**Kick-off: seven-axis arc welding robot arm**

Builders of welding cells want an arm that gets round clamps and into seat frames, brackets and boxes without turning the part. Today the elbow hits the fixture, or the torch hose catches on it. We will build a seven-axis arc welding robot with a through-arm torch, so that the elbow can move aside while the torch stays on the seam. The cell builders integrate it themselves and want few interfaces and no surprises.

- Volume: 400 a year. It is a middle-priced product: cost matters, but less than reach into the part.
- Reach 1,434 mm from the swing axis to the wrist centre. Payload 3 kg at the tool face, torch included, with a wire feeder riding on the elbow.
- Load moments: 8.8 N m about forearm roll and about wrist bend, 2.9 N m about the tool axis.
- Swing at least 300° in all. Main joints at least 180°/s, wrist joints at least 350°/s.
- Repeatability ±0.1 mm.
- No more than 175 kg with torch and feeder.
- Floor fixing: four M16 on a 260 mm square. Sockets, without their plugs, end within 320 mm behind the swing axis.
- Tool face: six M4 on a 60 mm circle round a 40 mm bore, with one 6 mm dowel.
- Supply: 1.5 kVA, with 200 V motors fed from a separate cabinet.
- Welding: an air-cooled 350 A torch at 45% duty, on an 18 mm cable. Two air lines and 14 user wires run to the elbow.
- Two shifts a day, indoors, in spatter and grinding dust. ISO 10218-1 applies, and the arm must not drop when power is cut.

We have machining, gear cutting, grinding, sheet metal, welding and painting in house. Outside we can call on foundries, die casters, forges, moulders, extruders, electronics assemblers and the usual suppliers of drives and bearings.

**Design reasoning**

Axes from the floor up: S swing, L shoulder, E twist, U elbow, R roll, B bend, T tool.

**What the brief asks of the joints**

1. **Link lengths.** L stands 150 mm ahead of S. The lower arm is 614 mm. The forearm lies 200 mm above the elbow and is 640 mm long. Full stretch is 150 + 614 + √(640² + 200²) = 1,434 mm.

2. **Worst loads.** At full stretch L bears an estimated 526 N m, counting torch, feeder and a further 3 kg; with the torch inside the 3 kg it is still about 490. U bears about 9.81 × (14 × 0.46 + 5 × 0.69 + 3 × 0.96 + 23 × 0.10) = 148 N m, from estimated masses and centres. E bears a similar load when the lower arm lies level and the forearm points out sideways.

**Moving the elbow aside**

3. **The seventh axis splits the lower arm.** A rail under the robot would also shift the elbow, but it must carry all 157 kg and takes floor from the cell. E, 235 mm above the shoulder, turns only what lies above it, about 65 kg. Its motor stands on the upper half's foot, below the elbow, so the elbow folds to only −85° against the lower arm. I accept that.

**Keeping the torch cable inside**

4. **A hollow roll axis.** A motor and a solid reducer on the roll axis would push the cable outside, where it catches. So the R motor sits 90 mm to the side and 79 mm below, and drives a hollow gear with a 76 mm bore. The torch cable runs in a 40 mm guide tube; the wrist motors' wires pass in the 18 mm gap round it. A rotary joint in the torch lets T turn freely, so only R twists the cable.

5. **Wrist motors back in the forearm.** Motors at the wrist would block the cable's way between the cheeks, about 36 mm at its narrowest. They sit 306 and 371 mm behind the bend axis and drive belts in the two prongs. With 0.7 kg each, this also takes 0.7 × 9.81 × (0.306 + 0.371) = 4.6 N m off the elbow.

**Drives, joint by joint**

6. **Cycloidal reducers for S, L, E and U.** Their own angular contact bearings carry the joint. A strain wave set would need a separate main bearing at each.

| Axis | Needs | Has, continuous |
|---|---|---|
| S | acceleration only | 2.86 × 126 × 0.8 = 288, taken as 285 N m |
| L | 526 N m | motor 5.39 × 125 × 0.8 = 539; reducer 412 |
| E, U | about 150 N m | 167 N m |
| R | load 8.8 + own weight 9.81 × (5 × 0.11 + 14 × 0.02) = 17 N m by estimate | 0.318 × 50 × 101/59 × 0.7 = 19 N m |
| B | load 8.8 + own weight 9.81 × 5 × 0.11 = 14 N m by estimate | 0.318 × 80 × 0.68 = 17 N m |
| T | 2.9 N m | 0.318 × 20 × 0.85 = 5.4 N m |

   L is the weak joint. The motor holds the arm, and the reducer's peak is 1,029 N m, but full stretch exceeds its rated torque. A larger reducer widens the shoulder; a balancer takes room behind the arm, where the cables bow. The size 42 unit means shorter life for work far out, so L must get one rated at least a tenth above the estimated 526 N m, and the shoulder grows wider. With a ratio of 140 to 150 the motor gains a margin too, at least 5.39 × 140 × 0.8 = 604 N m, and L still reaches 200°/s. The choice of unit, its seats and how far it moves the lower arm outward have still to be worked out. The model that follows still lacks this reducer, the stronger springs of point 7, the higher loop space of point 11, and the deeper dog seat and further stops of point 13; all but the springs alter castings, so it can't be released before they are in.

7. **Spring-loaded split gears at R and T.** Plain gears would show their backlash at the wire. At R, four springs of 95 N at 30 mm radius give 11.4 N m on the pinion and 19.5 N m at the joint, just over the drive's 19. At T, four of 42 N at 36.5 mm give 6.1 N m against 5.4. At T the mesh therefore stays shut at rated torque. At R the 3% in hand is less than such springs vary, so stronger ones must go in.

8. **Roll bearing.** One crossed roller bearing, 110 × 145 × 16, takes tilt and thrust in little length. It is made to order, which costs money and lead time.

**Links for 400 a year**

9. **Sand castings.** The base is cast iron: it doesn't move, and its weight is useful there. Head, arm halves, casing, forearm and wrist are A356 aluminium, heat treated by the foundry; in iron they would weigh about 2.7 times as much, and all but the head load L, which has nothing to spare. Die casting tools don't pay at this volume. The castings have mostly 1.2° of draft, cored rooms and 2 to 6 mm of stock on most machined faces.

10. **Joint location.** Spigots centre the joints and one dowel clocks most. Those of 6 mm, except the tool face's, are diamond pins, so they don't fight the spigots.

**Cables across the swing**

11. **Two rolling loops.** A hollow S drive would move the motor off the axis and widen the head. Instead the motor stands on the axis, and two bundles, 29 and 20 mm thick, roll round the pedestal on PET liners. The 158 mm between trough floor and head bends them to an estimated 32 to 43 mm radius at worst, where such cables ask for 38 to 43. They are wear parts. Even so, the head must be raised over the trough until no cable bends tighter than it allows, which makes the base taller. By how much has to be worked out from the loops' path over the whole swing.

12. **Welding current.** 350 × √0.45 = 235 A effective, or 59 A in each of four 16 mm² leads. From the head on these run outside, clipped to the covers, and a gas hose bows behind the arm. That stretch can still catch; only forearm and wrist are clean. This stays open: leads and hose must move inside or under a guard, or the cell builders must agree to them, which they haven't yet been asked.

**Stopping**

13. **Brakes and end stop.** Every motor has a spring-applied brake. Past ±170° a steel dog meets a polyurethane buffer. At full speed and reach the swing holds about 450 J; the buffer is crushed and must be renewed, with an estimated 100 kN on the seats. Post and dog are sunk into the castings so that the screws don't take the shear. But the dog's end has at most 28 × 10 + 8 × 13 = 384 mm² of the head to bear on: 100,000 / 384 = 260 MPa, where A356 yields at about 200. Its seat must be made deeper. L, E and U must get buffered stops too, worked out for full speed with the payload; they may cost a few degrees of travel.

**Making**

- Castings, with the forearm's two side covers: sand cast, milled, painted.
- Roll and wrist shafts and gears: 42CrMo4, turned; teeth hobbed and induction hardened, most seats ground.
- Housings, retainers and the R motor's plate: aluminium, turned; the T bearing housing is milled from a block.
- Pulleys: aluminium, turned, grooves milled.
- Other covers, plates and brackets: sheet steel, laser cut, bent where needed, painted or zinc plated. The hood and wall are welded to the head lid.
- S stop and dog: milled from 42CrMo4 bar.
- Bought: seven motors, four cycloidal reducers, two strain wave sets with short cups made to order, mitre gears, belts, bearings, seals, connectors, feeder and torch.

**Assembly and service**

1. Fit stop, liners and grease hose in the open base; lay and tie the loops.
2. Bolt the S reducer under the head. Draw the bundles up through its slot, lower it, bolt the carrier from below, and fit the S motor.
3. Add L drive and lower half, E drive and top half, U drive and casing, tying the harness link by link.
4. Fit the roll bearing and roll drive as cartridges. Draw the pinion's line-up pin through the M20 plug hole.
5. Build the wrist on the bench and hold it in the fork. Choose the pivot shim, then the input shim; add motors and belts.
6. Bolt on the forearm with five M6 through the hollow gear.
7. Close the connector plate, grease, then fit covers, feeder and torch.

The side covers open both belts, tensioned by slotted motor plates. Renewing the S loops probably means lifting the head.

**Check against the brief**

- Reach: met, 1,434 mm.
- Payload at full stretch: missed as a continuous load. L's reducer bears about 490 N m against 412 rated.
- Moments: met at B, with 14 of 17 N m by estimate, and at T, with 2.9 of 5.4. At R to be tested, as load and own weight take about 17 of 19 N m.
- Swing: met, 340° against 300°.
- Speeds: met by motor speed; slowest are L at 200°/s against 180, and R and B at 410°/s against 350.
- Repeatability: to be tested.
- Mass: not shown. The model comes to an estimated 157 kg of the 175 allowed, but L's larger reducer, the taller iron base and the further stops have still to be added.
- Floor fixing and tool face: met, four M16 on a 260 mm square; six M4 on a 60 mm circle, a 40 mm bore and a 6 mm dowel.
- Sockets: met, 287 mm of 320 to the tip of the welding terminal.
- Supply: to be tested. The motors total 2.4 kW against 1.5 kVA, but don't all work at full power at once; the draw over the hardest cycle must be worked out first.
- Welding duty: to be tested for cable heating. The 18 mm cable fits the guide tube's 36 mm bore.
- Air lines and user wires: met, two and 14, but the feeder's plug takes all 14 wires; whether the builders want some of their own must be asked.
- Two-shift life: missed at the S loops, which bend to an estimated 32 mm where their cables ask for at least 38. L's reducer is a doubt, and the rest is to be tested.
- Spatter and dust: to be tested.
- Holding without power: to be tested. Every motor has a brake.
- ISO 10218-1: missed while only S has an end stop; the rest is to be tested.
- Cost: not costed; prices at 400 a year are needed before release. The special bearing and strain wave sets are the risk.

design.py (build123d, millimetres) builds the pieces and their assembly, and ends with product, the parts list, where each made piece names the folder of its shop programs. Its other words: bodies: what moves as one, the first standing still; joins: how the copies of a body hold; joints: a tree, each at 0 in the pose drawn; couples: gears, screws, belts and cables; springs: their two ends; order: each copy with the way it comes from, and how far; show: about six seconds of the product at work; stands: false if it is held, hung or bolted down; mounted: what a wall, door or bench holds; yearly: how many are made in a year; spec: the ratings, loads, sizes and flows of such a product; drives: what moves each axis; tools: tool points with their payload; unit: two parts of one bought reducer or screw; harnesses: wires and cables with their ends, holds and runs, cut to length; tolerances: datums, sizes and fits that matter, by piece. Part 1 of 5:

FILE: design.py
"""Seven-axis arc welding robot (S, L, E, U, R, B, T): 3 kg at 1,434 mm, with a through-arm torch."""

import math
from functools import cache
from itertools import accumulate, zip_longest
from typing import NamedTuple

from build123d import *


X, Y, Z = Vector(1, 0, 0), Vector(0, 1, 0), Vector(0, 0, 1)
PITCH = {3: 0.5, 4: 0.7, 5: 0.8, 6: 1.0, 8: 1.25, 10: 1.5, 12: 1.75, 14: 1.5, 20: 1.5}
CLEARANCE = {3: 3.4, 4: 4.5, 5: 5.5, 6: 6.6, 8: 9, 10: 11, 12: 13.5, 16: 18}
COUNTERBORE = {3: 6.5, 4: 8, 5: 9.5, 6: 11, 8: 14, 10: 17.5, 12: 20, 16: 32}
WASHERS = {4: (4.3, 9, 0.8), 6: (6.4, 12, 1.6), 10: (10.5, 20, 2)}  # ISO 7089, hardened to 300 HV
DRILL_POINT = 140
DRAFT = math.tan(math.radians(1.2))
LEAD_IN = 0.5


class Cut(NamedTuple):
    """A machined feature. Its spots lie on the finished face, up points at the tool, and stock is the metal above the spots.
    drill, tap, ream, bore and seat (a bore that fits) have a diameter as size, ring two, pocket and face a width, a height and a corner radius."""
    kind: str
    name: str
    up: Vector
    spots: list
    size: object
    depth: float
    stock: float = 0


class Bolts(NamedTuple):
    """Like screws on one link: their heads, or their washers of that thickness, bear on z = 0 of frame, at points, and they pass through grip."""
    name: str
    link: str
    size: int
    length: int
    grip: float
    frame: Location
    points: list
    standard: str = "ISO4762"
    washer: float = 0

    def seen_from(self, piece, down=0):
        frame = piece.inverse() * self.frame
        return Plane(frame).z_dir, [(frame * Pos(x, y, -down)).position for x, y in self.points]

    def clear(self, piece, sunk=0, bore=None, from_joint=False):
        """The holes in the piece under the heads, counterbored if sunk, and drilled from that side or from the joint face."""
        up, spots = self.seen_from(piece)
        bore = bore or (WASHERS[self.size][1] + 0.5 if self.washer else COUNTERBORE[self.size])
        heads = [Cut("bore", f"{self.name} screw heads", up, spots, bore, 0, sunk)] if sunk else []
        if from_joint:
            up, spots = -up, self.seen_from(piece, self.grip)[1]
        return heads + [Cut("drill", f"{self.name} screws", up, spots, CLEARANCE[self.size], self.grip + 0.5)]

    def tapped(self, piece, depth=None):
        """The threads in the piece that the screws go into."""
        return [Cut("tap", f"{self.name} screws", *self.seen_from(piece, self.grip), self.size, depth or math.ceil(self.length - self.grip + 1.5 * PITCH[self.size]))]


class Dowel(NamedTuple):
    """A pin that clocks a joint, whose face is z = 0 of frame, with x along the joint's radius. It is pressed into host, which lies under that face."""
    host: str
    link: str
    frame: Location
    size: int = 6
    length: int = 12

    def hole(self, piece, way=1):
        """Its reamed hole in the host, or with way -1 in the other piece."""
        frame = piece.inverse() * self.frame
        return Cut("ream", "dowel hole", Plane(frame).z_dir * way, [frame.position], self.size, self.length / 2 + 0.5, 0.3)


class Scissor(NamedTuple):
    """The four springs of a split gear. Each lies in a pocket of one half, at radius, and pushes on a pin of the other half.
    At the radius line_up a hole passes through both halves: the fitter's pin in it holds their teeth in line until they are in mesh."""
    radius: float
    across: float
    wire: float
    coils: int
    free: float
    fitted: float
    pin: tuple
    corner: float
    line_up: float

    @property
    def seat(self):
        """Half the length of a pocket, which takes the pin and the free spring."""
        return (self.free + self.pin[0] + 1) / 2

    @property
    def pins(self):
        """The springs' pins, and last the stop pin, which keeps the halves wound up while they are out of mesh."""
        return [*quartered(self.radius, self.fitted + self.pin[0] / 2 - self.seat), polar(self.radius, 45)]


class Turned(NamedTuple):
    """A round piece as steps (diameter, length) from z = 0 up, outside and in the bore. Its edges are broken by edge."""
    outside: list
    inside: list = ()
    edge: float = 0.5

    @property
    def length(self):
        return sum(length for _, length in self.outside)


class Teeth(NamedTuple):
    module: float
    count: int
    start: float
    width: float
    backlash: float = 0.08


class Sheet(NamedTuple):
    """A flat blank in x and y, with windows (x, y, size), the screws that pass it, and bends (x, angle, radius) along y. x = 0 stays flat."""
    thickness: float
    frame: Location
    blank: list
    screws: list = ()
    windows: list = ()
    bends: list = ()


class Cycloidal(NamedTuple):
    across: float
    spigot: float
    hub: float
    length: float
    flange: tuple
    case_holes: list
    carrier_holes: list
    cranks: list
    case_pin: tuple
    carrier_pin: tuple


class Servo(NamedTuple):
    square: float
    spigot: float
    circle: float
    screw: int
    flange: float
    shaft: float
    shaft_end: float
    stator_end: float
    brake_end: float
    length: float


def along(up, x=0, y=0, z=0, across=None):
    """A frame at a point, with its z along up."""
    return Location(Plane((x, y, z), across or (Y if abs(up.X) > 0.5 else X), up))


def polar(radius, angle):
    return radius * math.cos(math.radians(angle)), radius * math.sin(math.radians(angle))


def circle(diameter, count, first=0):
    return [polar(diameter / 2, first + 360 * k / count) for k in range(count)]


def quartered(x, y):
    return [(x, y), (-y, x), (-x, -y), (y, -x)]


def oblong(x0, x1, y0, y1, radius=0):
    return [(x0, y0, radius), (x1, y0, radius), (x1, y1, radius), (x0, y1, radius)]


def meshing(wheel, pinion, x, y):
    """The turn that sets a tooth of the pinion, which stands at x, y from the wheel, into a gap."""
    toward = math.degrees(math.atan2(y, x))
    return (toward + 180 + (180 + toward * wheel.count) / pinion.count) % (360 / pinion.count)


def belt_span(length, small, large):
    """The distance between two pulleys of these pitch diameters under a belt of this length."""
    free = length - math.pi * (small + large) / 2
    return (free + math.sqrt(free ** 2 - 2 * (large - small) ** 2)) / 4


# ---------------------------------------------------------------- Axes
# Sizes hold for the robot upright: x forward, y to its left, z up, the upper arm level and the flange down.
SHOULDER_X, SHOULDER_Z, TWIST_RISE, LOWER_ARM = 150, 450, 235, 614
ROLL_RISE, UPPER_ARM, FLANGE_OFFSET, FLANGE_DROP = 200, 640, 30, 200
FLOOR = Pos(0, 0, 0)
SHOULDER = Pos(SHOULDER_X, 0, SHOULDER_Z)
TWIST = SHOULDER * Pos(0, 0, TWIST_RISE)
ELBOW = SHOULDER * Pos(0, 0, LOWER_ARM)
ROLL = ELBOW * Pos(0, 0, ROLL_RISE)
WRIST = ROLL * Pos(UPPER_ARM, 0, 0)
TOOL = WRIST * along(-Z, FLANGE_OFFSET, 0, -FLANGE_DROP)
FACING = Rot(0, 0, -90)
AXES = {"S": FLOOR, "L": SHOULDER * along(Y), "E": TWIST, "U": ELBOW * along(-Y), "R": ROLL * along(X, 158), "B": WRIST * along(-Y), "T": TOOL}
LINKS = ["base", "head", "lower arm", "twist arm", "casing", "upper arm", "wrist", "flange"]
POSE = {"S": 36, "L": -39, "E": 3, "U": -7, "R": 0, "B": 1, "T": 0}
TRAVEL = {"S": (-170, 170), "L": (-70, 148), "E": (-90, 90), "U": (-85, 150), "R": (-150, 150), "B": (-45, 180), "T": (-200, 200)}

# ---------------------------------------------------------------- Bought drives
RV42 = Cycloidal(159, 136, 118, 63, (22, 43), circle(147, 32), [polar(44, a + b) for a in (90, 210, 330) for b in (-28, 0, 28)], circle(76, 3, 30), polar(73.5, 45), polar(52, 47))
RV20 = Cycloidal(145, 124, 105, 65, (22, 42), circle(135, 16, 11.25), [polar(33, a + b) for a in (0, 180) for b in (-38, 0, 38)], circle(66, 2, 90), polar(67.5, 45), polar(45, 64))
S_SERVO = Servo(130, 110, 145, 8, 12, 19, 34, 92, 120, 165)
L_SERVO = Servo(130, 110, 145, 8, 12, 19, 34, 111, 139, 184)
ARM_SERVO = Servo(100, 80, 115, 6, 10, 16, 34, 84, 108, 150)
R_SERVO = Servo(60, 50, 70, 5, 6, 8, 23, 44, 66, 87)
WRIST_SERVO = Servo(40, 30, 46, 4, 5, 8, 23, 52, 80, 98)
SPIGOT_HEIGHT, SHAFT_SHOULDER, CARRIER_PILOT, CARRIER_THICK = 2.5, 4, 4, 27
INPUT_HUB, INPUT_HUB_END, INPUT_TEETH = 32, 42, Teeth(1.5, 10, 58, 15)
INPUT_SEAL, INPUT_WAY = (INPUT_HUB, 47, 6), INPUT_TEETH.module * (INPUT_TEETH.count + 2) + 0.2
WAVE_ACROSS, WAVE_SPLINE, WAVE_CUP, WAVE_LENGTH, WAVE_BOSS = 60, 8, 43, 27, (13, 34, 3)  # a short strain wave set of size 17, made to order
SPLINE_HOLES, CUP_HOLES, WAVE_HUB = circle(54, 8, 22.5), circle(24, 6), (0.5, 12.5)
KEYS = {8: (2, 1.2), 14: (5, 3), 16: (5, 3), 19: (6, 3.5), 25: (6, 3.5)}  # DIN 6885 keys by shaft: width, depth in the shaft; 25 takes the next smaller key, for its thin hub

S_REDUCER, S_MOTOR_RISE = Pos(0, 0, 122), 75
L_FACE, L_MOTOR_FACE = -42, 16
L_REDUCER = SHOULDER * along(-Y, 0, L_FACE)
E_REDUCER = TWIST * Pos(0, 0, -RV20.flange[1])
U_FACE, ARM_MOTOR_RISE = -113, 85
U_REDUCER = ELBOW * along(Y, 0, U_FACE)
S_MOTOR = S_REDUCER * along(-Z, 0, 0, S_MOTOR_RISE, -X)
L_MOTOR = SHOULDER * along(-Y, 0, L_MOTOR_FACE, 0, -X)
E_MOTOR = E_REDUCER * along(-Z, 0, 0, ARM_MOTOR_RISE, Y)
U_MOTOR = U_REDUCER * along(-Z, 0, 0, ARM_MOTOR_RISE, Y)

# ---------------------------------------------------------------- Base
FOOT, FOOT_HIGH, FOOT_BOLTS, BASE_PARTING, DRUM_HIGH, STOCK = 300, 21, 260, 6, 164, 3
DRUM = [(0, BASE_PARTING), (149.8, BASE_PARTING), (147.4, 142), (146.4, 143), (146, DRUM_HIGH + STOCK), (0, DRUM_HIGH + STOCK)]
BASE_BACK, BOX_TOP = -238, 142
BASE_FLOOR, FOOT_RELIEF = 20, 2  # the floor of the cable trough carries the pedestal
BOX_PADS, BOX_BOSS, BOX_PAD_HIGH = [(-226, y) for y in (-69, 69)], (-214, 110, 17), 3
BOX_PLAN = [(-243, -146, 4), (-168, -146, 20), (-150, -110, 12), (-80, -110), (-80, 110), (-150, 110, 12), (-168, 146, 20), (-243, 146, 4)]
BOX_ROOM = [(-229, -135, 8), (-176, -135, 12), (-158, -96, 12), (-90, -96), (-90, 96), (-158, 96, 12), (-176, 135, 12), (-229, 135, 8)]
BOX_MOUTH = oblong(-129, 129, BASE_FLOOR, 127, 12)
TROUGH_RADIUS = 140
CABLE_TROUGH = [(0, 129), (67, 129, 3), (70, BASE_FLOOR, 8), (TROUGH_RADIUS, BASE_FLOOR, 8), (TROUGH_RADIUS, DRUM_HIGH + STOCK), (TROUGH_RADIUS - 1, 195), (0, 195)]
# The harness loops roll on sheets of plastic, bonded to the floor and the wall of the trough
LINER_THICK, FLOOR_LINER, FLOOR_LINER_ARC, WALL_LINER, WALL_LINER_ARC = 1, (158, 262), 250, (29, 162), 264
DRAINS = circle(210, 4)
PEDESTAL_ROOM = [(0, -35), (58, -35), (60, -4), (56, 99, 4), (0, 99)]
# The overrun stop of S: a dog, sunk in the head's rim and skirt, meets a buffer on a post whose foot is sunk in the base. The buffer takes a slow overrun.
# At full speed and reach (450 J) it is crushed and must be renewed, and the arm's own spring stops the axis with about 100 kN. The ends of the two seats take that force;
# its tipping moment asks 34 kN of one M12 of the post and 19 kN of one M8 of the dog.
STOP_DEEP, STOP_STEPS, STOP_KEYED = 40, [(116, 12), (64, 24), (20, 42)], 8  # foot, shoulder and post, each its width and its top
DOG_PLAN = [(137, -45, 5), (165, -45, 2), (172, -10, 2), (172, 10, 2), (165, 45, 2), (137, 45, 5)]
DOG_KEYED, DOG_RIB, DOG_TOOTH, BUFFER = 10, (147, 23), (20, 28), (25, 5, 18)  # the rib, which closes the skirt: its face and height; the tooth: its width and height
STOP_AT = Pos(-175, 0, BOX_TOP - STOP_KEYED)

# ---------------------------------------------------------------- Head
# Rows of a sculpted link: z, x from and to, y from and to, and the radii of the corners rear right, front right, front left, rear left.
HEAD_ROWS = [(190, -96, 152, -108, 146, 50, 75, 110, 60), (225, -96, 153, -107, 146, 50, 80, 105, 60), (275, -95, 174, -92, 142, 50, 85, 105, 60),
             (322, -55, 196, -56, 122, 40, 40, 100, 50), (348, 20, 208, -45, 88, 12, 14, 70, 30), (385, 66, 226, -45, 55, 8, 8, 36, 14),
             (425, 70, 243, -45, 36, 8, 7, 18, 12), (449, 71, 246, -45, 29, 8, 7, 14, 12)]
HEAD_ROOM = [(199, 20, 139, -70, 110, 10, 50, 80, 10), (230, 20, 141, -70, 110, 10, 50, 80, 10), (275, 20, 160, -55, 105, 10, 45, 80, 10),
             (305, 45, 174, -40, 95, 10, 28, 72, 10), (335, 96, 189, -33, 66, 10, 14, 50, 10), (372, 104, 192, -26, 26, 10, 14, 16, 10)]
HEAD_UNDERSIDE, HEAD_PLATE = 178, [(0, 173), (172, 173), (172, 200, 11), (0, 200)]
DOG_AT = along(-Z, 0, 0, HEAD_UNDERSIDE + DOG_KEYED)
MOTOR_WELL = [(0, 135), (142, 135), (142, 175), (84, 175), (84, 366), (64, 372), (64, 410), (0, 410)]
BARREL_AT, BARREL_RADIUS = (158, 449), 90
HEAD_SIDE, DUCT_FLOOR = -178, -124
DUCT_SIDE = [(-84, 183, 6), (36, 183, 10), (80, 268, 20), (78, 296, 12), (15, 338, 18), (-42, 300, 40), (-68, 266, 8), (-84, 266, 5)]
DUCT_ROOM = [(-110, 203), (16, 203, 8), (26, 224, 20), (82, 304), (41, 333), (14, 294, 6), (-22, 294, 25), (-60, 246, 10), (-110, 246)]
LEFT_BLOCK, LEFT_FIN, RIGHT_FIN = oblong(-68, 82, 226, 325, 10), oblong(40, 134, 240, 274, 8), oblong(20, 128, 226, 251, 8)
HEAD_BULGE = [(78, 244, 14), (150, 244, 20), (186, 308, 14), (172, 334, 10), (78, 338, 14)]
PLATE_PAD = oblong(64, 92, 192, 204, 2)
HEAD_WINDOW, HEAD_POSTS, POST_TOP, SWITCH_PAD = (-15, 36, 203, 250), (-95, 131), 362, -81
SWITCH_SEATS = [(x, SWITCH_PAD + 0.5, z) for x, z in ((110, 294), (122, 285), (136, 285), (136, 297))]  # spot faces, on which the drill starts square

# ---------------------------------------------------------------- Lower arm, in two halves
LOWER_PARTING, LOWER_OUTSIDE, LOWER_FLANGE, LOWER_TOP, ARM_BACK = -96, -165, -115, 222, -108
LOWER_ROWS = [(8, -87, 86, -114, -88, 6, 6, 5, 5), (42, -93, 78, -120, -88, 18, 14, 6, 6), (66, -97, 73, -147, -88, 38, 24, 8, 8), (96, -102, 72, -167, -88, 50, 26, 9, 9),
              (130, -106, 78, -167, -83, 52, 30, 12, 12), (158, -106, 82, -167, -75, 52, 34, 16, 16), (178, -106, 85, -167, -54, 52, 37, 22, 26),
              (192, -106, 85, -164, -12, 54, 39, 24, 40), (208, -103, 85, -141, 4, 52, 40, 20, 44), (219, -95, 84, -116, 4, 40, 32, 18, 40), (229, -86, 83, -104, 2, 24, 22, 16, 30)]
LOWER_ROOM = [(106, -94, 62, -156, -97, 42, 18, 6, 6), (135, -98, 69, -157, -91, 44, 24, 6, 6), (165, -98, 74, -157, -82, 44, 28, 8, 8), (196, -94, 72, -146, -80, 44, 30, 8, 8)]
LOWER_RIB = [(-110, -44), (-117, -43), (-126, 4, 60), (-158, 44, 60), (-166, 92), (-110, 94)]
TWIST_PARTING, TWIST_OUTSIDE, TWIST_END, TWIST_CHANNEL = -118, -180, -135, -136
TWIST_ROWS = [(-3, -82, 82, -86, 82, 74, 74, 74, 74), (7, -94, 86, -112, 85, 70, 68, 80, 86), (20, -102, 88, -138, 85, 68, 62, 82, 92), (38, -105, 87, -155, 77, 64, 56, 76, 88),
              (52, -105, 86, -162, 30, 60, 50, 44, 56), (74, -105, 83, -169, -22, 58, 42, 14, 22), (114, -105, 76, -178, -65, 56, 32, 12, 14), (170, -105, 68, -182, -99, 52, 22, 12, 12),
              (221, -104, 62, -182, -111, 52, 17, 10, 10), (260, -95, 60, -182, -112, 48, 15, 10, 10), (298, -81, 59, -171, -110, 40, 18, 9, 9), (326, -71, 60, -149, -108, 24, 18, 8, 8),
              (350, -63, 59, -136, -107, 12, 12, 6, 6), (379, -56, 56, -134, -107, 8, 8, 5, 5)]
TWIST_WIDEST = [-2, -40, -76, -100, -112] + [TWIST_PARTING] * 9
TWIST_ROOM = [(26, -52, 48, -126, -88, 34, 32, 6, 6), (52, -88, 72, -151, -86, 56, 46, 6, 6), (110, -96, 67, -168, -86, 48, 24, 8, 8), (145, -96, 62, -171, -96, 46, 18, 6, 6),
              (175, -96, 58, -171, -109, 44, 14, 5, 5), (220, -95, 53, -171, -119, 44, 10, 5, 5), (246, -86, 50, -170, -121, 42, 10, 5, 5)]
CHANNEL, LOWER_EXIT, TWIST_EXIT, EXIT_BORE, E_LEAD = 52, (-68, 136), (-68, 160), 38, (28, 200)
LOWER_EXIT_FACE, TWIST_EXIT_FACE, EXIT_WALL, GROMMET_LIP = -86, -100, 8, 2.5

# ---------------------------------------------------------------- Casing and roll drive
CASING_PARTING, CASING_BACK, CASING_FRONT, CASING_END, ROOF_END = -54, 70, 152, -128, -182
R_TEETH, R_PINION_TEETH, R_SCISSOR_TEETH = Teeth(1.5, 101, 12, 14), Teeth(1.5, 59, 10, 10), Teeth(1.5, 59, 0, 3.9)
R_CENTRES, LOBE_Y = R_TEETH.module * (R_TEETH.count + R_PINION_TEETH.count) / 2, 90
LOBE_Z = ROLL_RISE - math.sqrt(R_CENTRES ** 2 - LOBE_Y ** 2)
GEARBOX = [(CASING_END - 3, 63), (-72, 61, 10), (-70, 25, 10), (CASING_PARTING, 24.6, 60), (92, 28, 24), (92, 150), (58, 200), (58, 301, 10), (CASING_PARTING - 4, 303.5, 12), (-110, 261, 30), (CASING_END - 3, 260)]
CASING_ROOM = [(-112, 76, 8), (-58, 76, 10), (-58, 42, 10), (62, 42, 8), (62, 56, 5), (24, 86, 30), (22, 108, 8), (-112, 108, 8)]
CASING_WEB = [(0, 0), (52, -56), (128, -2, 90), (154, 62, 60), (153, 110), (75, 110), (72, 75, 4), (0, 75)]
FEEDER_ARM, FEEDER_PADS, PAD_TOP, BRACKET_THICK = [(-160, 76, 5), (-160, 46, 12), (-74, -4), (20, -4), (20, 76)], (-143, -69), 83, 8
ROLL_AXIS, LOBE_AXIS = ROLL * along(X), ELBOW * along(X, 0, LOBE_Y, LOBE_Z)
R_BEARING, R_FRONT_SEAL, R_REAR_SEAL = (110, 145, 16), (130, 142, 7), (110, 122, 6)  # the bearing is made for this robot, 1 wider than the stock RB 11015
R_GEAR, R_GEAR_AT = Turned([(110, 12), (154.5, 14), (120, 18)], [(76, 40), (110, 4)]), ROLL_AXIS * Pos(0, 0, 106)
R_SHAFT, R_SHAFT_AT = Turned([(109.96, 3.8), (110, 16), (120, 1), (130, 13), (81.96, 3)], [(76, 36.8)]), ROLL_AXIS * Pos(0, 0, 146.2)
NIP = 0.2  # by so much each retainer stands off its housing, so that its screws clamp the outer rings
R_HOUSING, R_HOUSING_AT = Turned([(167.88, 8), (194, 12)], [(135, 6), (145, 14)]), ROLL_AXIS * Pos(0, 0, 144)
R_RETAINER, R_RETAINER_AT = Turned([(170, 14 - NIP)], [(145, 2 - NIP), (135, 5), (142, 7)]), R_HOUSING_AT * Pos(0, 0, R_HOUSING.length + NIP)
GUIDE_ACROSS, GUIDE_WALL, GUIDE_LONG, GUIDE_TUBE_AT = 40, 2, 164, ROLL_AXIS * Pos(0, 0, 74)
R_DRIVE, R_DRIVE_AT = Turned([(118, 8), (95.96, 42)], [(80, 4), (60, 8), (47, 25), (42, 2), (46.98, 11)]), LOBE_AXIS * Pos(0, 0, 62)
R_PLATE, R_MOTOR = Turned([(98, 7), (79.96, 3)], [(50, 6), (61, 4)]), LOBE_AXIS * Pos(0, 0, 55)
R_WAVE, R_MESH = LOBE_AXIS * Pos(0, 0, 66), Rot(0, 0, meshing(R_TEETH, R_PINION_TEETH, LOBE_Y, LOBE_Z - ROLL_RISE))
R_SPACER, END_WASHER = Turned([(14, 7.5)], [(8, 7.5)], 0.3), (3.2, 12, 1)
R_SPINDLE, R_SPINDLE_AT = Turned([(12.96, 2), (35, 8), (30.01, 8.9), (25.01, 36.1)]), LOBE_AXIS * Pos(0, 0, 91) * R_MESH
CIRCLIP = (36, 44, 1.75)  # DIN 471 for a 38 shaft, in a groove 1.85 wide
R_PINION, R_PINION_AT = Turned([(37.96, 4.15), (CIRCLIP[0], CIRCLIP[2] + 0.1), (37.96, 4), (91.5, 10), (36, 3)], [(25, 23)], 0.3), LOBE_AXIS * Pos(0, 0, 112) * R_MESH
R_SCISSOR, R_COLLAR = Turned([(91.5, 3.9)], [(38, 3.9)], 0.3), (25.1, 35, 2)
# Four springs of 27 N/mm push with 95 N each: 19.6 N m at R, more than the drive's rated torque, so that the mesh stays shut both ways.
R_SPRINGS, R_SPLIT = Scissor(30, 8, 1.4, 5, 16.5, 13, (6, 12), 3, 36), R_PINION_AT * Pos(0, 0, R_PINION_TEETH.start)
SPRING_PLAY, STOP_PIN_PLAY, LINE_UP_PIN = 0.2, 0.25, 4
# A DIN 908 plug in the front of the lobe, through whose hole the line-up pin is drawn: its thread and its head, each across and long.
LOBE_PLUG, LOBE_PLUG_AT = [(20, 14), (25, 4)], LOBE_AXIS * Pos(R_SPRINGS.line_up, 0, 151)

# ---------------------------------------------------------------- Upper arm and belts
ARM_ROOT, RIGHT_FACE, LEFT_FACE, RIGHT_PRONG, LEFT_PRONG = 180, -66, 80, -43, 68.5
RIGHT_SIDE = [(192, -101, 48), (345, -101, 200), (695, -43, 46), (695, 56, 46), (330, -1, 200), (192, -1, 48)]
LEFT_SIDE = [(192, -101, 48), (345, -101, 200), (708, -55, 60), (708, 78, 60), (330, -1, 200), (192, -1, 48)]
RIGHT_SCREWS = [(198, -54), (294, -7), (398, 3.5), (492, 18), (590, 33.5), (689, 0), (600, -52.5), (502, -68.5), (409, -84), (304, -95)]
LEFT_SCREWS = [(198, -54), (300, -7), (398, 7), (480, 24), (560, 40.5), (650, 58), (702, 0), (660, -54.5), (580, -65), (495, -75.5), (409, -86.5), (304, -95)]
RIDGE = [(184, -66), (470, -60), (470, 21), (240, 38, 60), (184, 58)]
FORK_PLAN = [(239, -46), (280, -46), (378, -30), (514, -30), (542, -41), (740, -41), (741, 0), (740, 66.5), (536, 66.5), (480, 30), (378, 30), (280, 54), (239.2, 54), (238, 0)]
FORK_LUGS, FORK_LUG_HOLES, FORK_LUG_TOP, FORK_LUG_THICK = [oblong(512, 566, -48, -29, 3), oblong(536, 566, 42, 74, 3)], [(556, -36), (556, 50)], 20, 10
TROUGH_FLOOR, MOTOR_BOX_END, RIM, RIM_STOCK, COVER_HIGH, COVER_WALL = -21, 377, 7, 2, 18, 3.5
BELT_PITCH, BELT_WIDE, BELT_BACK, B_BELT, T_BELT = 4.5, 6, 1.2, 711, 931.5
B_PULLEY_TEETH, T_SMALL_TEETH, T_LARGE_TEETH = 20, 16, 64
# S4.5M: a tooth is 1.71 high, and its flanks are arcs as large as it is wide, struck from the pitch line. The groove's flanks give it 0.07 of play a side.
BELT_TOOTH, PITCH_LINE, GROOVE_FLANK, GROOVE_TIP = 2.93, 0.38, 3, 0.5
GROOVE_BOTTOM = 1.1  # round, and 0.2 clear of the tooth
PITCH_ACROSS = {teeth: teeth * BELT_PITCH / math.pi for teeth in (B_PULLEY_TEETH, T_SMALL_TEETH, T_LARGE_TEETH)}
TIPS = {teeth: round(across - 2 * PITCH_LINE, 2) for teeth, across in PITCH_ACROSS.items()}
MOTOR_DROP, B_MOTOR_FACE, T_MOTOR_FACE = 52, -52, 66
B_MOTOR_X = UPPER_ARM - math.sqrt(belt_span(B_BELT, PITCH_ACROSS[B_PULLEY_TEETH], PITCH_ACROSS[B_PULLEY_TEETH]) ** 2 - MOTOR_DROP ** 2)
T_MOTOR_X = UPPER_ARM - math.sqrt(belt_span(T_BELT, PITCH_ACROSS[T_SMALL_TEETH], PITCH_ACROSS[T_LARGE_TEETH]) ** 2 - MOTOR_DROP ** 2)
B_MOTOR, T_MOTOR = ROLL * along(-Y, B_MOTOR_X, B_MOTOR_FACE, -MOTOR_DROP), ROLL * along(Y, T_MOTOR_X, T_MOTOR_FACE, -MOTOR_DROP)
PLATE_SCREWS = [(0, 32), (0, -32)]
B_MOTOR_PULLEY = Turned([(16, 11), (33, 1), (TIPS[B_PULLEY_TEETH], 8)], [(8, 20)], 0.3)
B_INPUT_PULLEY = Turned([(33, 2), (TIPS[B_PULLEY_TEETH], 7)], [(8, 9)], 0.3)
T_MOTOR_PULLEY = Turned([(27, 2), (TIPS[T_SMALL_TEETH], 8)], [(8, 10)], 0.3)
T_INPUT_PULLEY = Turned([(23, 2), (96, 1), (TIPS[T_LARGE_TEETH], 8)], [(14, 8), (78, 3)], 0.3)
# The flywheel lies on the motor's shaft and key, clamped between its shoulder and the pulley by the centre screw.
FLYWHEEL, PULLEY_FLANGE = Turned([(16, 5), (46, 5)], [(8, 10)], 0.3), (32, 1.2)
# An M4 on a thick washer clamps the T input pulley with 4 kN, which holds 5 N m. Its square-ended key alone would bear the peak of 3.8 N m with 45 MPa
PULLEY_WASHER, PULLEY_KEY = (22, 3), 6

# ---------------------------------------------------------------- Wrist
RIGHT_AXIS, LEFT_AXIS, FLANGE_AXIS = WRIST * along(-Y), WRIST * along(Y), WRIST * along(-Z, FLANGE_OFFSET)
T_TEETH, T_SCISSOR_TEETH, T_PINION_TEETH = Teeth(1, 90, 8.5, 5), Teeth(1, 90, 0, 6.5), Teeth(1, 18, 0, 12)
# The mitre gears are a lapped pair. A shim behind each sets their backlash, which is 0.05 mm at the welding wire.
MITRE_TEETH, MITRE_BACK, MITRE_HUB, MITRE_BACKLASH, MITRE_SHIM = 20, 18, 16, 0.02, (10, 15, 0.3)
T_SHAFT_Y = math.sqrt((T_TEETH.module * (T_TEETH.count + T_PINION_TEETH.count) / 2) ** 2 - FLANGE_OFFSET ** 2)
MITRE_APEX, T_MESH = WRIST * Pos(0, T_SHAFT_Y, 0), Rot(0, 0, meshing(T_TEETH, T_PINION_TEETH, -FLANGE_OFFSET, T_SHAFT_Y))
MITRE_MESH = T_MESH * Rot(0, 0, 180 / MITRE_TEETH)
CHEEK_GAP, DRUM_TOP, DRUM_SEAM, CAP_FACE = (-24, 23), -125, -153, 41
LEFT_CHEEK = [(-43, 44, 30), (-43, -66, 10), (43, -66, 10), (43, 44, 30)]
LEFT_NECK, RIGHT_NECK = [(-24, -50), (-20, -140), (42, -140), (36, -50)], [(-36, -10), (-35, -72, 20), (-14, -135), (50, -135), (36, -50, 40), (38, -10)]
DRUM_PLAN = [(-21, -52, 36), (81, -52, 36), (82.2, 0), (81, 54, 36), (22, 56, 30), (10, 64, 16), (-20, 64, 18), (-22.2, 0)]
# Both pivot bearings are pressed into the wrist, which turns under the load. Their stubs are a push fit, 0 to 0.02 under the bore, so that no fitting force passes through the balls.
RIGHT_STUB, LEFT_STUB, STUB_BAND, PIVOT_RELIEF = 59.99, 54.99, [-0.01, 0.01], 0.7
# The shim behind the right bearing is chosen, from 0.1 to 0.9, to preload the pair by 0.03.
PIVOT_SHIM = (60.1, 65.5, 0.5)
B_INPUT_SEAL, T_INPUT_SEAL = (15, 23, 3), (MITRE_HUB, 35, 4)  # they keep the grease from the belts
B_HOUSING, B_HOUSING_AT = Turned([(RIGHT_STUB, 10 + PIVOT_SHIM[2]), (65.96, 11 - PIVOT_SHIM[2]), (83, 6)], [(47, 17), (60, 10)]), RIGHT_AXIS * Pos(0, 0, 31)
B_WAVE = RIGHT_AXIS * along(-Z, 0, 0, 56)
B_CAP, B_CAP_AT = Turned([(59.96, 6), (44, 4.5)], [(46, 1), (28, 6.5), B_INPUT_SEAL[1:]], 0.3), RIGHT_AXIS * Pos(0, 0, 56)
B_SHAFT, B_SHAFT_AT = Turned([(7.98, 31.5), (18, 1), (15.01, 10.5), (7.98, 8.5)], (), 0.3), RIGHT_AXIS * Pos(0, 0, 24)
# The input stack spans the pivot shim, so it has a shim of its own, behind the wave generator. This is chosen after the other, from 0.1 to 0.9, to leave the end float
INPUT_SHIM, END_FLOAT = (8, 14, 0.5), 0.08
B_SPACER = Turned([(10.5, 14 - END_FLOAT)], [(8.1, 14 - END_FLOAT)], 0.2)
T_HOUSING, T_HOUSING_AT = Turned([(LEFT_STUB, 9), (59.96, 7.5), (82, 4)], [T_INPUT_SEAL[1:], (32, 8.5), (28, 1.5), (32, 6.5)]), LEFT_AXIS * Pos(0, 0, 58.5)
T_INPUT, T_INPUT_AT = Turned([(8.02, 10), (23, 1.1), (20.01, 16), (13.99, 7.7)], (), 0.3), LEFT_AXIS * Pos(0, 0, T_SHAFT_Y + MITRE_BACK - 10) * MITRE_MESH
T_SHAFT, T_SHAFT_AT = Turned([(20, T_PINION_TEETH.width), (15, 9.5), (18, 1.5), (15.01, 13), (14.4, 59), (12.01, 18.9), (10, 18), (8.02, 10.1)], (), 0.3), MITRE_APEX * Pos(0, 0, -150) * T_MESH
T_SPACER = Turned([(15, 18)], [(10.1, 18)], 0.3)
T_GEAR, T_GEAR_AT = Turned([(65, T_TEETH.start), (92, T_TEETH.width), (62.97, 16.5), (60, 16)], [(56, 26), (40, 20)]), FLANGE_AXIS * Pos(0, 0, 130)
# The loose half of the T gear lies between the fast half and the bearings. Four springs of 14 N/mm push with 42 N each: 6.1 N m, more than the drive's rated torque.
T_SCISSOR = Turned([(92, T_SCISSOR_TEETH.width), (67, 9.9)], [(63, 16.4)], 0.3)
T_SPRINGS, T_SPLIT = Scissor(36.5, 5, 0.9, 7, 14, 11, (4, 10), 1.5, 38), T_GEAR_AT * Pos(0, 0, T_TEETH.start + T_TEETH.width)
T_CARRIER_HIGH, T_CARRIER_AT = 33, WRIST * Pos(0, 0, DRUM_SEAM)
T_RETAINER, T_RETAINER_AT = Turned([(77.96, 6 + NIP), (102, 11 - NIP)], [(73, 11), (82, 6)]), FLANGE_AXIS * Pos(0, 0, 180)
TOOL_FLANGE, TOOL_FLANGE_AT = Turned([(60, 3.8), (65, 2), (70, 18)], [(40, 23.8)]), FLANGE_AXIS * Pos(0, 0, 176.2)
T_UPPER_SEAL, T_LOWER_SEAL = (65, 78, 6), (70, 82, 6)
TOOL_CIRCLE = 60

# ---------------------------------------------------------------- Torch and wire feeder
INSULATOR, INSULATOR_AT = Turned([(88, 7.5), (108, 15), (47.95, 3)], [(70.1, 2.5), (40, 23)]), TOOL * Pos(0, 0, -2.5)
TORCH_MOUNT, TORCH_MOUNT_AT = Turned([(104, 10), (70, 60)], [(48, 4), (58, 66)]), INSULATOR_AT * Pos(0, 0, INSULATOR.length - INSULATOR.outside[-1][1])
# A peg on the torch's shank lies in a notch of the mount, and the two set screws bear on sunk flats
TORCH_PEG, TORCH_FLAT, TORCH_FLAT_DOWN = 6, 27, 10
TORCH_AT = TORCH_MOUNT_AT * Pos(0, 0, TORCH_MOUNT.length)
NECK, NECK_START, NECK_KNEE, NECK_BEND, NECK_RADIUS, NECK_REACH, NOZZLE = 16, 100, 165, 37, 110, 122, 90
NOZZLE_AT = Pos(0, 0, NECK_KNEE) * Rot(0, -NECK_BEND, 0) * Pos(0, 0, NECK_REACH)
FEEDER, FEEDER_LINE = (86, 90, 88), (5, 40)
FEEDER_WELD, FEEDER_GAS, FEEDER_LEAD = (28, -50, 70), (-30, 25, 0), (30, -10, 88)
FEEDER_AT = ROLL * Pos(15, -FEEDER_LINE[0], -FEEDER_LINE[1])

# ---------------------------------------------------------------- Screws
# Those of the reducers, gears, pulleys and the S stop are of class 12.9. All but those of the covers and the earth points go in with thread locker.
BOLTS = []


def bolts(*sizes):
    BOLTS.append(Bolts(*sizes))
    return BOLTS[-1]


def above(frame, z):
    return frame * Pos(0, 0, z)


def below(frame, z):
    return frame * along(-Z, 0, 0, z)


def flipped(points):
    return [(x, -y) for x, y in points]


def seated(name, link, size, *more):
    """Screws on washers, which spread their force on aluminium."""
    return bolts(name, link, size, *more, "ISO4762", WASHERS[size][2])


def motor_bolts(name, link, servo, frame, length):
    return bolts(name, link, servo.screw, length, servo.flange, below(frame, -servo.flange), circle(servo.circle, 4, 45))


BUTTON, FLUSH = "ISO7380", "ISO4026"
ANCHORS = Bolts("anchor", "base", 16, 50, FOOT_HIGH - 1, above(FLOOR, FOOT_HIGH - 1), circle(FOOT_BOLTS * math.sqrt(2), 4, 45))
PANEL, PANEL_THICK, STANDOFF = along(-X, BASE_BACK, 0, 0, -Y), 4, 8
PANEL_FACE = above(PANEL, PANEL_THICK)
PANEL_BOLTS = bolts("connector plate", "base", 5, 12, PANEL_THICK, PANEL_FACE, [(x, y) for x in (-125, -20, 125) for y in (13, 134)])
STOP_BOLTS = bolts("S stop", "base", 12, 30, STOP_STEPS[0][1], above(STOP_AT, STOP_STEPS[0][1]), [(9, -44), (9, 44)])
S_CARRIER_BOLTS = bolts("S carrier", "base", 10, 40, 22, below(S_REDUCER, -22), flipped(RV42.carrier_holes))
S_BASE, S_BASE_AT = Turned([(206, 13), (169.85, 19)], [(RV42.spigot, 21), (INPUT_SEAL[1], 6), (40, 2), (S_SERVO.spigot, 3)]), above(S_REDUCER, RV42.flange[1])
S_CASE_BOLTS = bolts("S case", "head", 6, 40, 25, above(S_BASE_AT, 25), RV42.case_holes[1::2])
S_BASE_BOLTS = bolts("S motor base", "head", 8, 25, 13, below(S_BASE_AT, 0), circle(188, 8, 22.5))
DOG_BOLTS = bolts("S dog", "head", 8, 16, 5.5, above(DOG_AT, 5.5), [(156, -34), (156, 34)], BUTTON)
S_MOTOR_BOLTS = motor_bolts("S motor", "head", S_SERVO, S_MOTOR, 20)  # their threads end above the reducer's seat
L_MOTOR_BOLTS = motor_bolts("L motor", "head", L_SERVO, L_MOTOR, 25)
L_CARRIER_BOLTS = seated("L carrier", "head", 10, 50, 32, below(L_REDUCER, -32), flipped(RV42.carrier_holes))
DUCT_BOLTS = bolts("duct plate", "head", 6, 12, 2, along(-Y, 0, HEAD_SIDE - 2), [(69, 268), (30, 200), (-73, 255), (-73, 194)])
L_CASE_BOLTS = seated("L case", "lower arm", 6, 40, 26, above(L_REDUCER, RV42.flange[1] + 26), [RV42.case_holes[k] for k in (0, 1, 2, 8, 14, 15, 16, 17, 18, 20, 22, 24, 26, 28, 30, 31)])
E_CARRIER_BOLTS = seated("E carrier", "lower arm", 10, 35, 19, below(E_REDUCER, -19), RV20.carrier_holes)
RV20_GRIP = 34  # it leaves 9 of metal between the seats of the case screws and the gear room
E_CASE_BOLTS = seated("E case", "twist arm", 6, 50, RV20_GRIP, above(TWIST, RV20_GRIP), RV20.case_holes)
E_MOTOR_BOLTS = motor_bolts("E motor", "twist arm", ARM_SERVO, E_MOTOR, 20)
U_CARRIER_BOLTS = seated("U carrier", "twist arm", 10, 30, 13, below(U_REDUCER, -13), RV20.carrier_holes)
U_CASE_BOLTS = seated("U case", "casing", 6, 50, RV20_GRIP, above(U_REDUCER, RV20.flange[1] + RV20_GRIP), RV20.case_holes)
U_MOTOR_BOLTS = motor_bolts("U motor", "casing", ARM_SERVO, U_MOTOR, 20)
MAIN_MOTORS = {"S": S_MOTOR, "L": L_MOTOR, "E": E_MOTOR, "U": U_MOTOR}
INPUT_BOLTS = {axis: bolts(f"{axis} input gear", f"{axis} rotor", 4, 40, 34, above(frame, 68), [(0, 0)]) for axis, frame in MAIN_MOTORS.items()}
CLIP_THICK, CLIP_REACH, WELD_CABLE, SLEEVE = 1.5, 22, 20, 26
DUCT_CLIP_BOLT = bolts("duct clip", "head", 6, 12, 2 + CLIP_THICK, above(DUCT_BOLTS.frame, CLIP_THICK), [(10, 314)])
LOWER_SIDE, LOWER_BACK = SHOULDER * along(-Y, 0, LOWER_OUTSIDE - 2), SHOULDER * along(-X, ARM_BACK - 2, 0, 0, -Y)
TWIST_SIDE, TWIST_BACK = TWIST * along(-Y, 0, TWIST_OUTSIDE - 2), TWIST * along(-X, ARM_BACK - 2, 0, 0, -Y)
LOWER_COVER_BOLTS = [bolts("lower cover", "lower arm", 6, 10, 2, LOWER_SIDE, [(34, 177), (-37, 119)]), bolts("lower cover back", "lower arm", 6, 10, 2, LOWER_BACK, [(105, 121)])]
TWIST_COVER_BOLTS = [bolts("twist cover", "twist arm", 6, 10, 2, TWIST_SIDE, [(35, 216), (-35, 216), (-41, 160)]), bolts("twist cover back", "twist arm", 6, 10, 2, TWIST_BACK, [(125, 214)])]
LOWER_CLIP_BOLTS = [bolts("lower clip", "lower arm", 6, 12, 2 + CLIP_THICK, above(frame, CLIP_THICK), [spot]) for frame, spot in ((LOWER_SIDE, (34, 116)), (LOWER_BACK, (105, 182)))]
TWIST_CLIP_BOLTS = [bolts("twist clip", "twist arm", 6, 12, 2 + CLIP_THICK, above(frame, CLIP_THICK), [spot]) for frame, spot in ((TWIST_BACK, (125, 152)), (TWIST_SIDE, (-35, 256)))]
R_HOUSING_BOLTS = bolts("R housing", "casing", 6, 25, 12, above(R_HOUSING_AT, R_HOUSING.length), circle(181, 8, 22.5))
R_RETAINER_BOLTS = bolts("R retainer", "casing", 5, 16, 6.5, above(R_HOUSING_AT, R_HOUSING.length + 6.5), circle(157, 8))
R_GEAR_BOLTS = bolts("R gear", "upper arm", 5, 16, 8.2, below(ROLL_AXIS, 138), circle(94, 6))
ARM_BOLTS = bolts("upper arm", "upper arm", 6, 55, 43, below(ROLL_AXIS, ARM_ROOT - 43), circle(94, 6, 90)[1:])
R_DRIVE_BOLTS = bolts("R drive", "casing", 5, 20, 8, below(R_DRIVE_AT, 0), circle(108, 4, 5))
R_PLATE_BOLTS = bolts("R motor plate", "casing", 4, 12, 7, below(R_MOTOR, 0), circle(88, 4))
R_MOTOR_BOLTS = motor_bolts("R motor", "casing", R_SERVO, R_MOTOR, 16)
R_SPLINE_BOLTS = bolts("R circular spline", "casing", 3, 16, WAVE_SPLINE, below(R_WAVE, 0), SPLINE_HOLES)
R_CUP_BOLTS = bolts("R flexspline", "R pinion", 5, 8, WAVE_BOSS[2], below(R_WAVE * R_MESH, WAVE_LENGTH - WAVE_BOSS[2]), CUP_HOLES)
R_WAVE_BOLT = bolts("R wave generator", "R rotor", 3, 8, 1.5, above(R_WAVE, WAVE_HUB[1] + END_WASHER[2]), [(0, 0)], BUTTON)
CASING_REAR = ELBOW * along(-X, CASING_BACK, 0, 0, -Y)
BACK_COVER_BOLTS = bolts("back cover", "casing", 5, 10, 2, above(CASING_REAR, 2), [(0, 284), (-70, 238), (0, 120), (118, 250)])
CASING_CLIP_BOLT = bolts("casing clip", "casing", 6, 12, 2 + CLIP_THICK, above(CASING_REAR, 2 + CLIP_THICK), [(118, 150)])
CLIP_BOLTS = [DUCT_CLIP_BOLT, *LOWER_CLIP_BOLTS, *TWIST_CLIP_BOLTS, CASING_CLIP_BOLT]
SIDE_COVER_BOLTS = bolts("side box", "casing", 5, 10, 2, ELBOW * along(-Y, 0, ROOF_END - 2), [(84, 252), (138, 252), (138, 78)])
BRACKET_BOLTS = bolts("feeder bracket", "casing", 6, 16, BRACKET_THICK, above(ELBOW, PAD_TOP + BRACKET_THICK), [(x, -36) for x in FEEDER_PADS])
FEEDER_BOLTS = bolts("feeder", "casing", 6, 16, BRACKET_THICK, below(FEEDER_AT, -BRACKET_THICK), [(-15, 31), (25, 31)])
COVER_LAND = 6
RIGHT_COVER_BOLTS = bolts("right cover", "upper arm", 4, 12, COVER_LAND, ROLL * along(-Y, 0, RIGHT_FACE - COVER_LAND), RIGHT_SCREWS)
LEFT_COVER_BOLTS = bolts("left cover", "upper arm", 4, 12, COVER_LAND, ROLL * along(Y, 0, LEFT_FACE + COVER_LAND), flipped(LEFT_SCREWS))
WASHER = WASHERS[4][2]
PLATE_BOLTS = [bolts(f"{axis} motor plate", "upper arm", 4, 12, 3 + WASHER, above(frame, 3 + WASHER), PLATE_SCREWS) for axis, frame in (("B", B_MOTOR), ("T", T_MOTOR))]
WRIST_MOTOR_BOLTS = [bolts(f"{axis} motor", "upper arm", 4, 8, 3, above(frame, 3), circle(WRIST_SERVO.circle, 2, 45)) for axis, frame in (("B", B_MOTOR), ("T", T_MOTOR))]
PULLEY_END = SHAFT_SHOULDER + B_MOTOR_PULLEY.length
PULLEY_BOLTS = [bolts(f"{axis} motor pulley", f"{axis} rotor", 3, 8, 2.2, above(frame, PULLEY_END + PULLEY_FLANGE[1]), [(0, 0)], BUTTON) for axis, frame in (("B", B_MOTOR), ("T", T_MOTOR))]
B_PULLEY_BOLT = bolts("B input pulley", "B input", 3, 8, 1.7, above(B_SHAFT_AT, B_SHAFT.length + 1.7), [(0, 0)], BUTTON)
T_PULLEY_BOLT = bolts("T input pulley", "T input", 4, 10, PULLEY_WASHER[1] + 0.3, above(T_INPUT_AT, T_INPUT.length + PULLEY_WASHER[1] + 0.3), [(0, 0)], BUTTON)
B_HOUSING_BOLTS = bolts("B housing", "upper arm", 4, 12, 6, above(B_HOUSING_AT, B_HOUSING.length), circle(75, 6, 30))
B_CAP_BOLTS = bolts("B cap", "upper arm", 3, 20, 6 + WAVE_SPLINE, above(B_CAP_AT, 6), SPLINE_HOLES)
B_CUP_BOLTS = bolts("B flexspline", "wrist", 5, 12, WAVE_BOSS[2], below(B_WAVE, WAVE_LENGTH - WAVE_BOSS[2]), CUP_HOLES)
T_HOUSING_BOLTS = bolts("T housing", "upper arm", 4, 10, 4, above(T_HOUSING_AT, T_HOUSING.length), circle(71, 6, 30), BUTTON)
WRIST_CAP_BOLTS = bolts("wrist cap", "wrist", 4, 8, 2, above(WRIST, CAP_FACE + 2), [(-16, 33), (16, 33)], BUTTON)
T_CARRIER_BOLTS = bolts("T bearing housing", "wrist", 4, 16, 8, below(T_CARRIER_AT, -8), [(67, 37), (-7, 37), (67, -38), (-15.5, -25)])
T_RETAINER_BOLTS = bolts("T retainer", "wrist", 3, 12, 7, above(T_RETAINER_AT, 13), circle(92, 6))
FLANGE_BOLTS = bolts("tool flange", "flange", 4, 20, 12, above(T_GEAR_AT, T_GEAR.length + 12), circle(51, 6, 20))
TOOL_BOLTS = bolts("insulator", "flange", 4, 16, 8, above(TOOL, 8), circle(TOOL_CIRCLE, 6))
TOOL_DOWEL = polar(TOOL_CIRCLE / 2, 42)
MOUNT_BOLTS = bolts("torch mount", "flange", 5, 20, 10, above(TORCH_MOUNT_AT, 10), circle(90, 4, 45))
MOUNT_THREAD = MOUNT_BOLTS.length - MOUNT_BOLTS.grip + 1.5 * PITCH[MOUNT_BOLTS.size]  # no deeper, so that the insulator stays closed over the screws' tips
TORCH_BOLTS = [bolts("torch clamp", "flange", 6, 8, 0, TORCH_AT * along(way, *(way * (TORCH_FLAT + 8) - Z * TORCH_FLAT_DOWN)), [(0, 0)], FLUSH) for way in (X, Y)]
LID_HIGH, LID_THICK, POST_FOOT, LID_POSTS = 266, 4, 196, [(-155, 34), (-148, -58)]

LID_BOLTS = bolts("head lid", "head", 5, 12, LID_THICK, above(FLOOR, LID_HIGH + LID_THICK), LID_POSTS)
INLETS = [(-110, 73), (-62, 73)]
INLET_BOLTS = bolts("inlet", "base", 4, 8, 4, above(PANEL_FACE, 4), [(x + a, y + b) for x, y in INLETS for a in (-16, 16) for b in (-41.5, 41.5)])
USER_INLET, USER_OUTLET, AIR_INLETS, WELD_INLET = (-10, 104), ELBOW * Pos(111, -158, 258), [(-18, 72), (12, 72), (12, 40)], (66, 42)
AIR_OUTLETS = (-27, 27)
BOARD, BOARD_THICK, BOARD_HOLES, BOARD_AT = (90, 44), 1.6, [(x, y) for x in (-40, 40) for y in (-17, 17)], PANEL * along(-Z, 78, 98, PANEL_THICK - STANDOFF)
BOARD_BOLTS = bolts("board", "base", 3, 6, BOARD_THICK, above(BOARD_AT, BOARD_THICK), BOARD_HOLES)
BATTERY_LONG, BATTERY_FOOT, BATTERY_AT = 54, 9, PANEL * along(-Z, 108, 48, 0)
BATTERY_BOLTS = bolts("battery holder", "base", 4, 12, PANEL_THICK, below(BATTERY_AT, -PANEL_THICK), [(0, -19.5), (0, 19.5)])  # from outside
LUG, LOWER_FLOOR, TWIST_FLOOR = 0.8, SHOULDER * along(-Y, 0, LOWER_FLANGE + 1), ELBOW * along(-Y, 0, TWIST_END + 1)
BASE_EARTH = bolts("earth", "base", 6, 10, LUG, above(FLOOR, BASE_FLOOR + 5 + LUG), [polar(110, 192)])
ARM_EARTH = bolts("earth", "lower arm", 6, 10, LUG, above(LOWER_FLOOR, LUG), [(17, 99)])

# Grease goes into each gear room by one plug and comes out by another; that of T passes from the wrist cap down through the open bearings of the pinion shaft. Joint faces and plugs get liquid sealant.
GREASE_PIPE, GREASE_PIPE_AT = 87, along(Y, 0, 85, 187)  # the inlet of S, through the rim of the head
# The outlet of S leads by a hose to a plug on the connector plate
S_OUTLET, GREASE_TAIL = Bolts("S grease outlet", "base", 10, 8, 0, Rot(0, 0, 155) * along(X, 67.7, 0, 111), [(0, 0)]), 14
GREASE_OUTLET, GREASE_PLUG = (-18, 40), [(10, 8), (14, 3)]
L_INLET, U_INLET = bolts("L grease inlet", "lower arm", 8, 8, 0, LOWER_FLOOR, [(11, -53)]), bolts("U grease inlet", "twist arm", 6, 10, 0, TWIST_FLOOR, [(-5, 35)])
L_OUTLET, U_OUTLET = bolts("L grease outlet", "lower arm", 6, 8, 0, LOWER_FLOOR, [(0, 40)], FLUSH), bolts("U grease outlet", "twist arm", 6, 8, 0, TWIST_FLOOR, [(5, -35)], FLUSH)
E_PLUGS = bolts("E grease plug", "lower arm", 6, 10, 0, below(E_REDUCER, -22), [(0, 35), (0, -35)])
R_INLET = bolts("R grease inlet", "casing", 6, 8, 0, ELBOW * along(Y, 123, LOBE_Y + 60, LOBE_Z), [(0, 0)], FLUSH)
R_OUTLET = bolts("R grease outlet", "casing", 6, 8, 0, above(ELBOW, 302), [(125, -20)], FLUSH)
B_PLUGS = bolts("B grease plug", "upper arm", 4, 5, 0, above(B_CAP_AT, B_CAP.length), [polar(18.3, angle) for angle in (-60, 90)], FLUSH)
T_INLET = bolts("T grease inlet", "wrist", 4, 5, 0, WRIST_CAP_BOLTS.frame, [(0, T_SHAFT_Y)], BUTTON)
T_OUTLET = bolts("T grease outlet", "wrist", 4, 8, 0, above(WRIST, DRUM_TOP - 0.5), [(FLANGE_OFFSET + 43, 0)])

# Screws that close the threads for options and for the zeroing fixture.
BOSS_BOLT = seated("switch boss", "head", 10, 16, 0, along(-Y, 0, -58), [(132, 348), (80, 374)])
NECK_BOLT = bolts("wrist neck", "wrist", 5, 6, 0, above(RIGHT_AXIS, 36), [(0, -68)], BUTTON)
LID_SPARES = bolts("lid spare", "head", 5, 6, 0, LID_BOLTS.frame, [(-134, -71), (-104, -71), (-150, -107), (-150, -147), (-209, 0), (-188, -84), (-188, 84)], BUTTON)
LOWER_SPARES = bolts("lower cover spare", "lower arm", 4, 5, 0, LOWER_SIDE, [(x, 96) for x in (-20, 20)], BUTTON)
TWIST_SPARES = bolts("twist cover spare", "twist arm", 4, 5, 0, TWIST_SIDE, [(x, 241) for x in (-20, 20)], BUTTON)


def radial(x, y):
    """A frame at a point, with its x away from the axis."""
    return Pos(x, y) * Rot(0, 0, math.degrees(math.atan2(y, x)))


def reducer_dowels(axis, unit, frame, carrier, case):
    return {f"{axis} carrier": Dowel(*carrier, frame * radial(*unit.carrier_pin)), f"{axis} case": Dowel(*case, below(frame * radial(*unit.case_pin), unit.flange[1]))}


# One dowel clocks each bolted joint from the base to the torch
SMALL_DOWEL = (4, 10)
# The spigots centre the joints, so the 6 mm dowels are diamond pins: their two lands bear round the circle only, and the hole may lie 0.12 further in or out.
DIAMOND_PLAY, DIAMOND_LAND, DIAMOND_THICK = 0.04, 1, 4.6
# The p6 shank is pressed home on the end of the reamed length. The head ends 0.5 short in a blind hole, so that a pin that loosens in warm aluminium can't wander.
DIAMOND_PRESS, DIAMOND_SHANK, DIAMOND_HEAD, PIN_HOLE_DEEP = 0.016, 7, 6.5, 7
DOWELS = {**reducer_dowels("S", RV42, S_REDUCER, ("Base", "base"), ("S motor base", "head")), **reducer_dowels("L", RV42, L_REDUCER, ("Head", "head"), ("Lower arm", "lower arm")),
          **reducer_dowels("E", RV20, E_REDUCER, ("Lower arm", "lower arm"), ("Twist arm", "twist arm")), **reducer_dowels("U", RV20, U_REDUCER, ("Twist arm", "twist arm"), ("Casing", "casing")),
          "S motor base": Dowel("S motor base", "head", S_BASE_AT * Pos(94, 0, S_BASE_BOLTS.grip)), "upper arm": Dowel("R shaft", "upper arm", ROLL * along(X, ARM_ROOT, 0, -47, -Z)),
          "tool flange": Dowel("T gear", "flange", T_GEAR_AT * Pos(*polar(25.5, 110), T_GEAR.length), *SMALL_DOWEL),
          "torch mount": Dowel("Torch mount", "flange", below(TORCH_MOUNT_AT * Pos(45, 0), 0))}

# Tie saddles of the harness: link, and a frame on the casting with x along the cable.
SADDLE_HIGH = 8
LOOP_TIES, LOOP_BEND = 141, 42  # degrees to each side at which the two loops across S are tied, and at which they turn up with S at 0
SADDLES = {"base": ("base", along(Z, *polar(105, LOOP_TIES), BASE_FLOOR - 0.5, Vector(*polar(1, LOOP_TIES - 90)))),
           "skirt": ("head", along(-Z, *polar(122, LOOP_TIES), HEAD_UNDERSIDE, Vector(*polar(1, LOOP_TIES + 90)))),
           "box": ("head", along(Z, -112, -100, POST_FOOT, Vector(*polar(1, -60)))),
           "duct": ("head", along(-Y, 38, DUCT_FLOOR + 1, 285, Vector(0.57, 0, 0.82))),
           "shoulder": ("lower arm", SHOULDER * along(-Y, 0, LOWER_FLANGE + 1, 94, Z)),
           "elbow": ("twist arm", TWIST * along(-Y, 0, TWIST_CHANNEL + 1, 266, Z)),
           "side box": ("casing", ELBOW * along(-Y, 98, CASING_END - 1, 98, Vector(0.64, 0, 0.77))),
           "roll": ("casing", ELBOW * along(-X, 103, -92, 200, Y)),
           "L lead": ("head", along(Z, 30, 157, 321)),
           "motors": ("casing", ELBOW * along(-X, CASING_BACK, -76, 112, Y)),
           "hose": ("casing", ELBOW * along(-X, -43, -34, 124, Y)),
           "weld base": ("base", along(Z, *polar(105, -LOOP_TIES), BASE_FLOOR - 0.5, Vector(*polar(1, 90 - LOOP_TIES)))),
           "weld skirt": ("head", along(-Z, *polar(122, -LOOP_TIES), HEAD_UNDERSIDE, Vector(*polar(1, -90 - LOOP_TIES))))}
SADDLE_BOLTS = {name: bolts(f"{name} saddle", link, 4, 8, 2, above(frame, 2), [(0, 0)], BUTTON) for name, (link, frame) in SADDLES.items()}


# ---------------------------------------------------------------- Sheet metal
BEND_RADIUS, BEND_K = 2, 0.38


def allowance(angle, radius, thickness):
    """The length of flat that a bend takes."""
    return math.radians(abs(angle)) * (radius + bend_k(radius, thickness) * thickness)


def bend_k(radius, thickness):
    return BEND_K if radius <= thickness else 0.43 if radius <= 3 * thickness else 0.5


def developed(thickness, *legs):
    """The bends and the end of a strip, from straights and (angle, radius) in turn."""
    x, bends = 0, []
    for leg in legs:
        if isinstance(leg, tuple):
            bends.append((x + allowance(*leg, thickness) / 2, *leg))
        x += allowance(*leg, thickness) if isinstance(leg, tuple) else leg
    return bends, x


SQUARE, COVER_ROLL = (90, BEND_RADIUS), 42
CONNECTOR_PLATE = Sheet(PANEL_THICK, PANEL, oblong(-142, 142, 6, 141, 5), [PANEL_BOLTS, BATTERY_BOLTS],
                        [*((*spot, (35, 72, 3)) for spot in INLETS), (*USER_INLET, 20.5), *((*spot, 14.5) for spot in (*AIR_INLETS, GREASE_OUTLET)), (*WELD_INLET, 20.5)])
DUCT_PLATE = Sheet(2, along(-Y, 0, HEAD_SIDE), DUCT_SIDE, [DUCT_BOLTS, DUCT_CLIP_BOLT])
LOWER_BENDS, LOWER_COVER_END = developed(2, -ARM_BACK - COVER_ROLL, (90, COVER_ROLL), 27)
LOWER_COVER = Sheet(2, SHOULDER * along(Y, 0, LOWER_OUTSIDE - 2, 0, -X), [(-46, 62, 3), (-30, 62, 3), (-24, 86, 18), (24, 86, 18), (30, 62, 3), (47, 62, 3), (47, 110, 8), (LOWER_COVER_END, 110, 4),
                                                                          (LOWER_COVER_END, 192, 4), (-46, 192, 8)], LOWER_COVER_BOLTS + LOWER_CLIP_BOLTS, (), LOWER_BENDS)
TWIST_BENDS, TWIST_COVER_END = developed(2, -ARM_BACK - COVER_ROLL, (90, COVER_ROLL), 25)
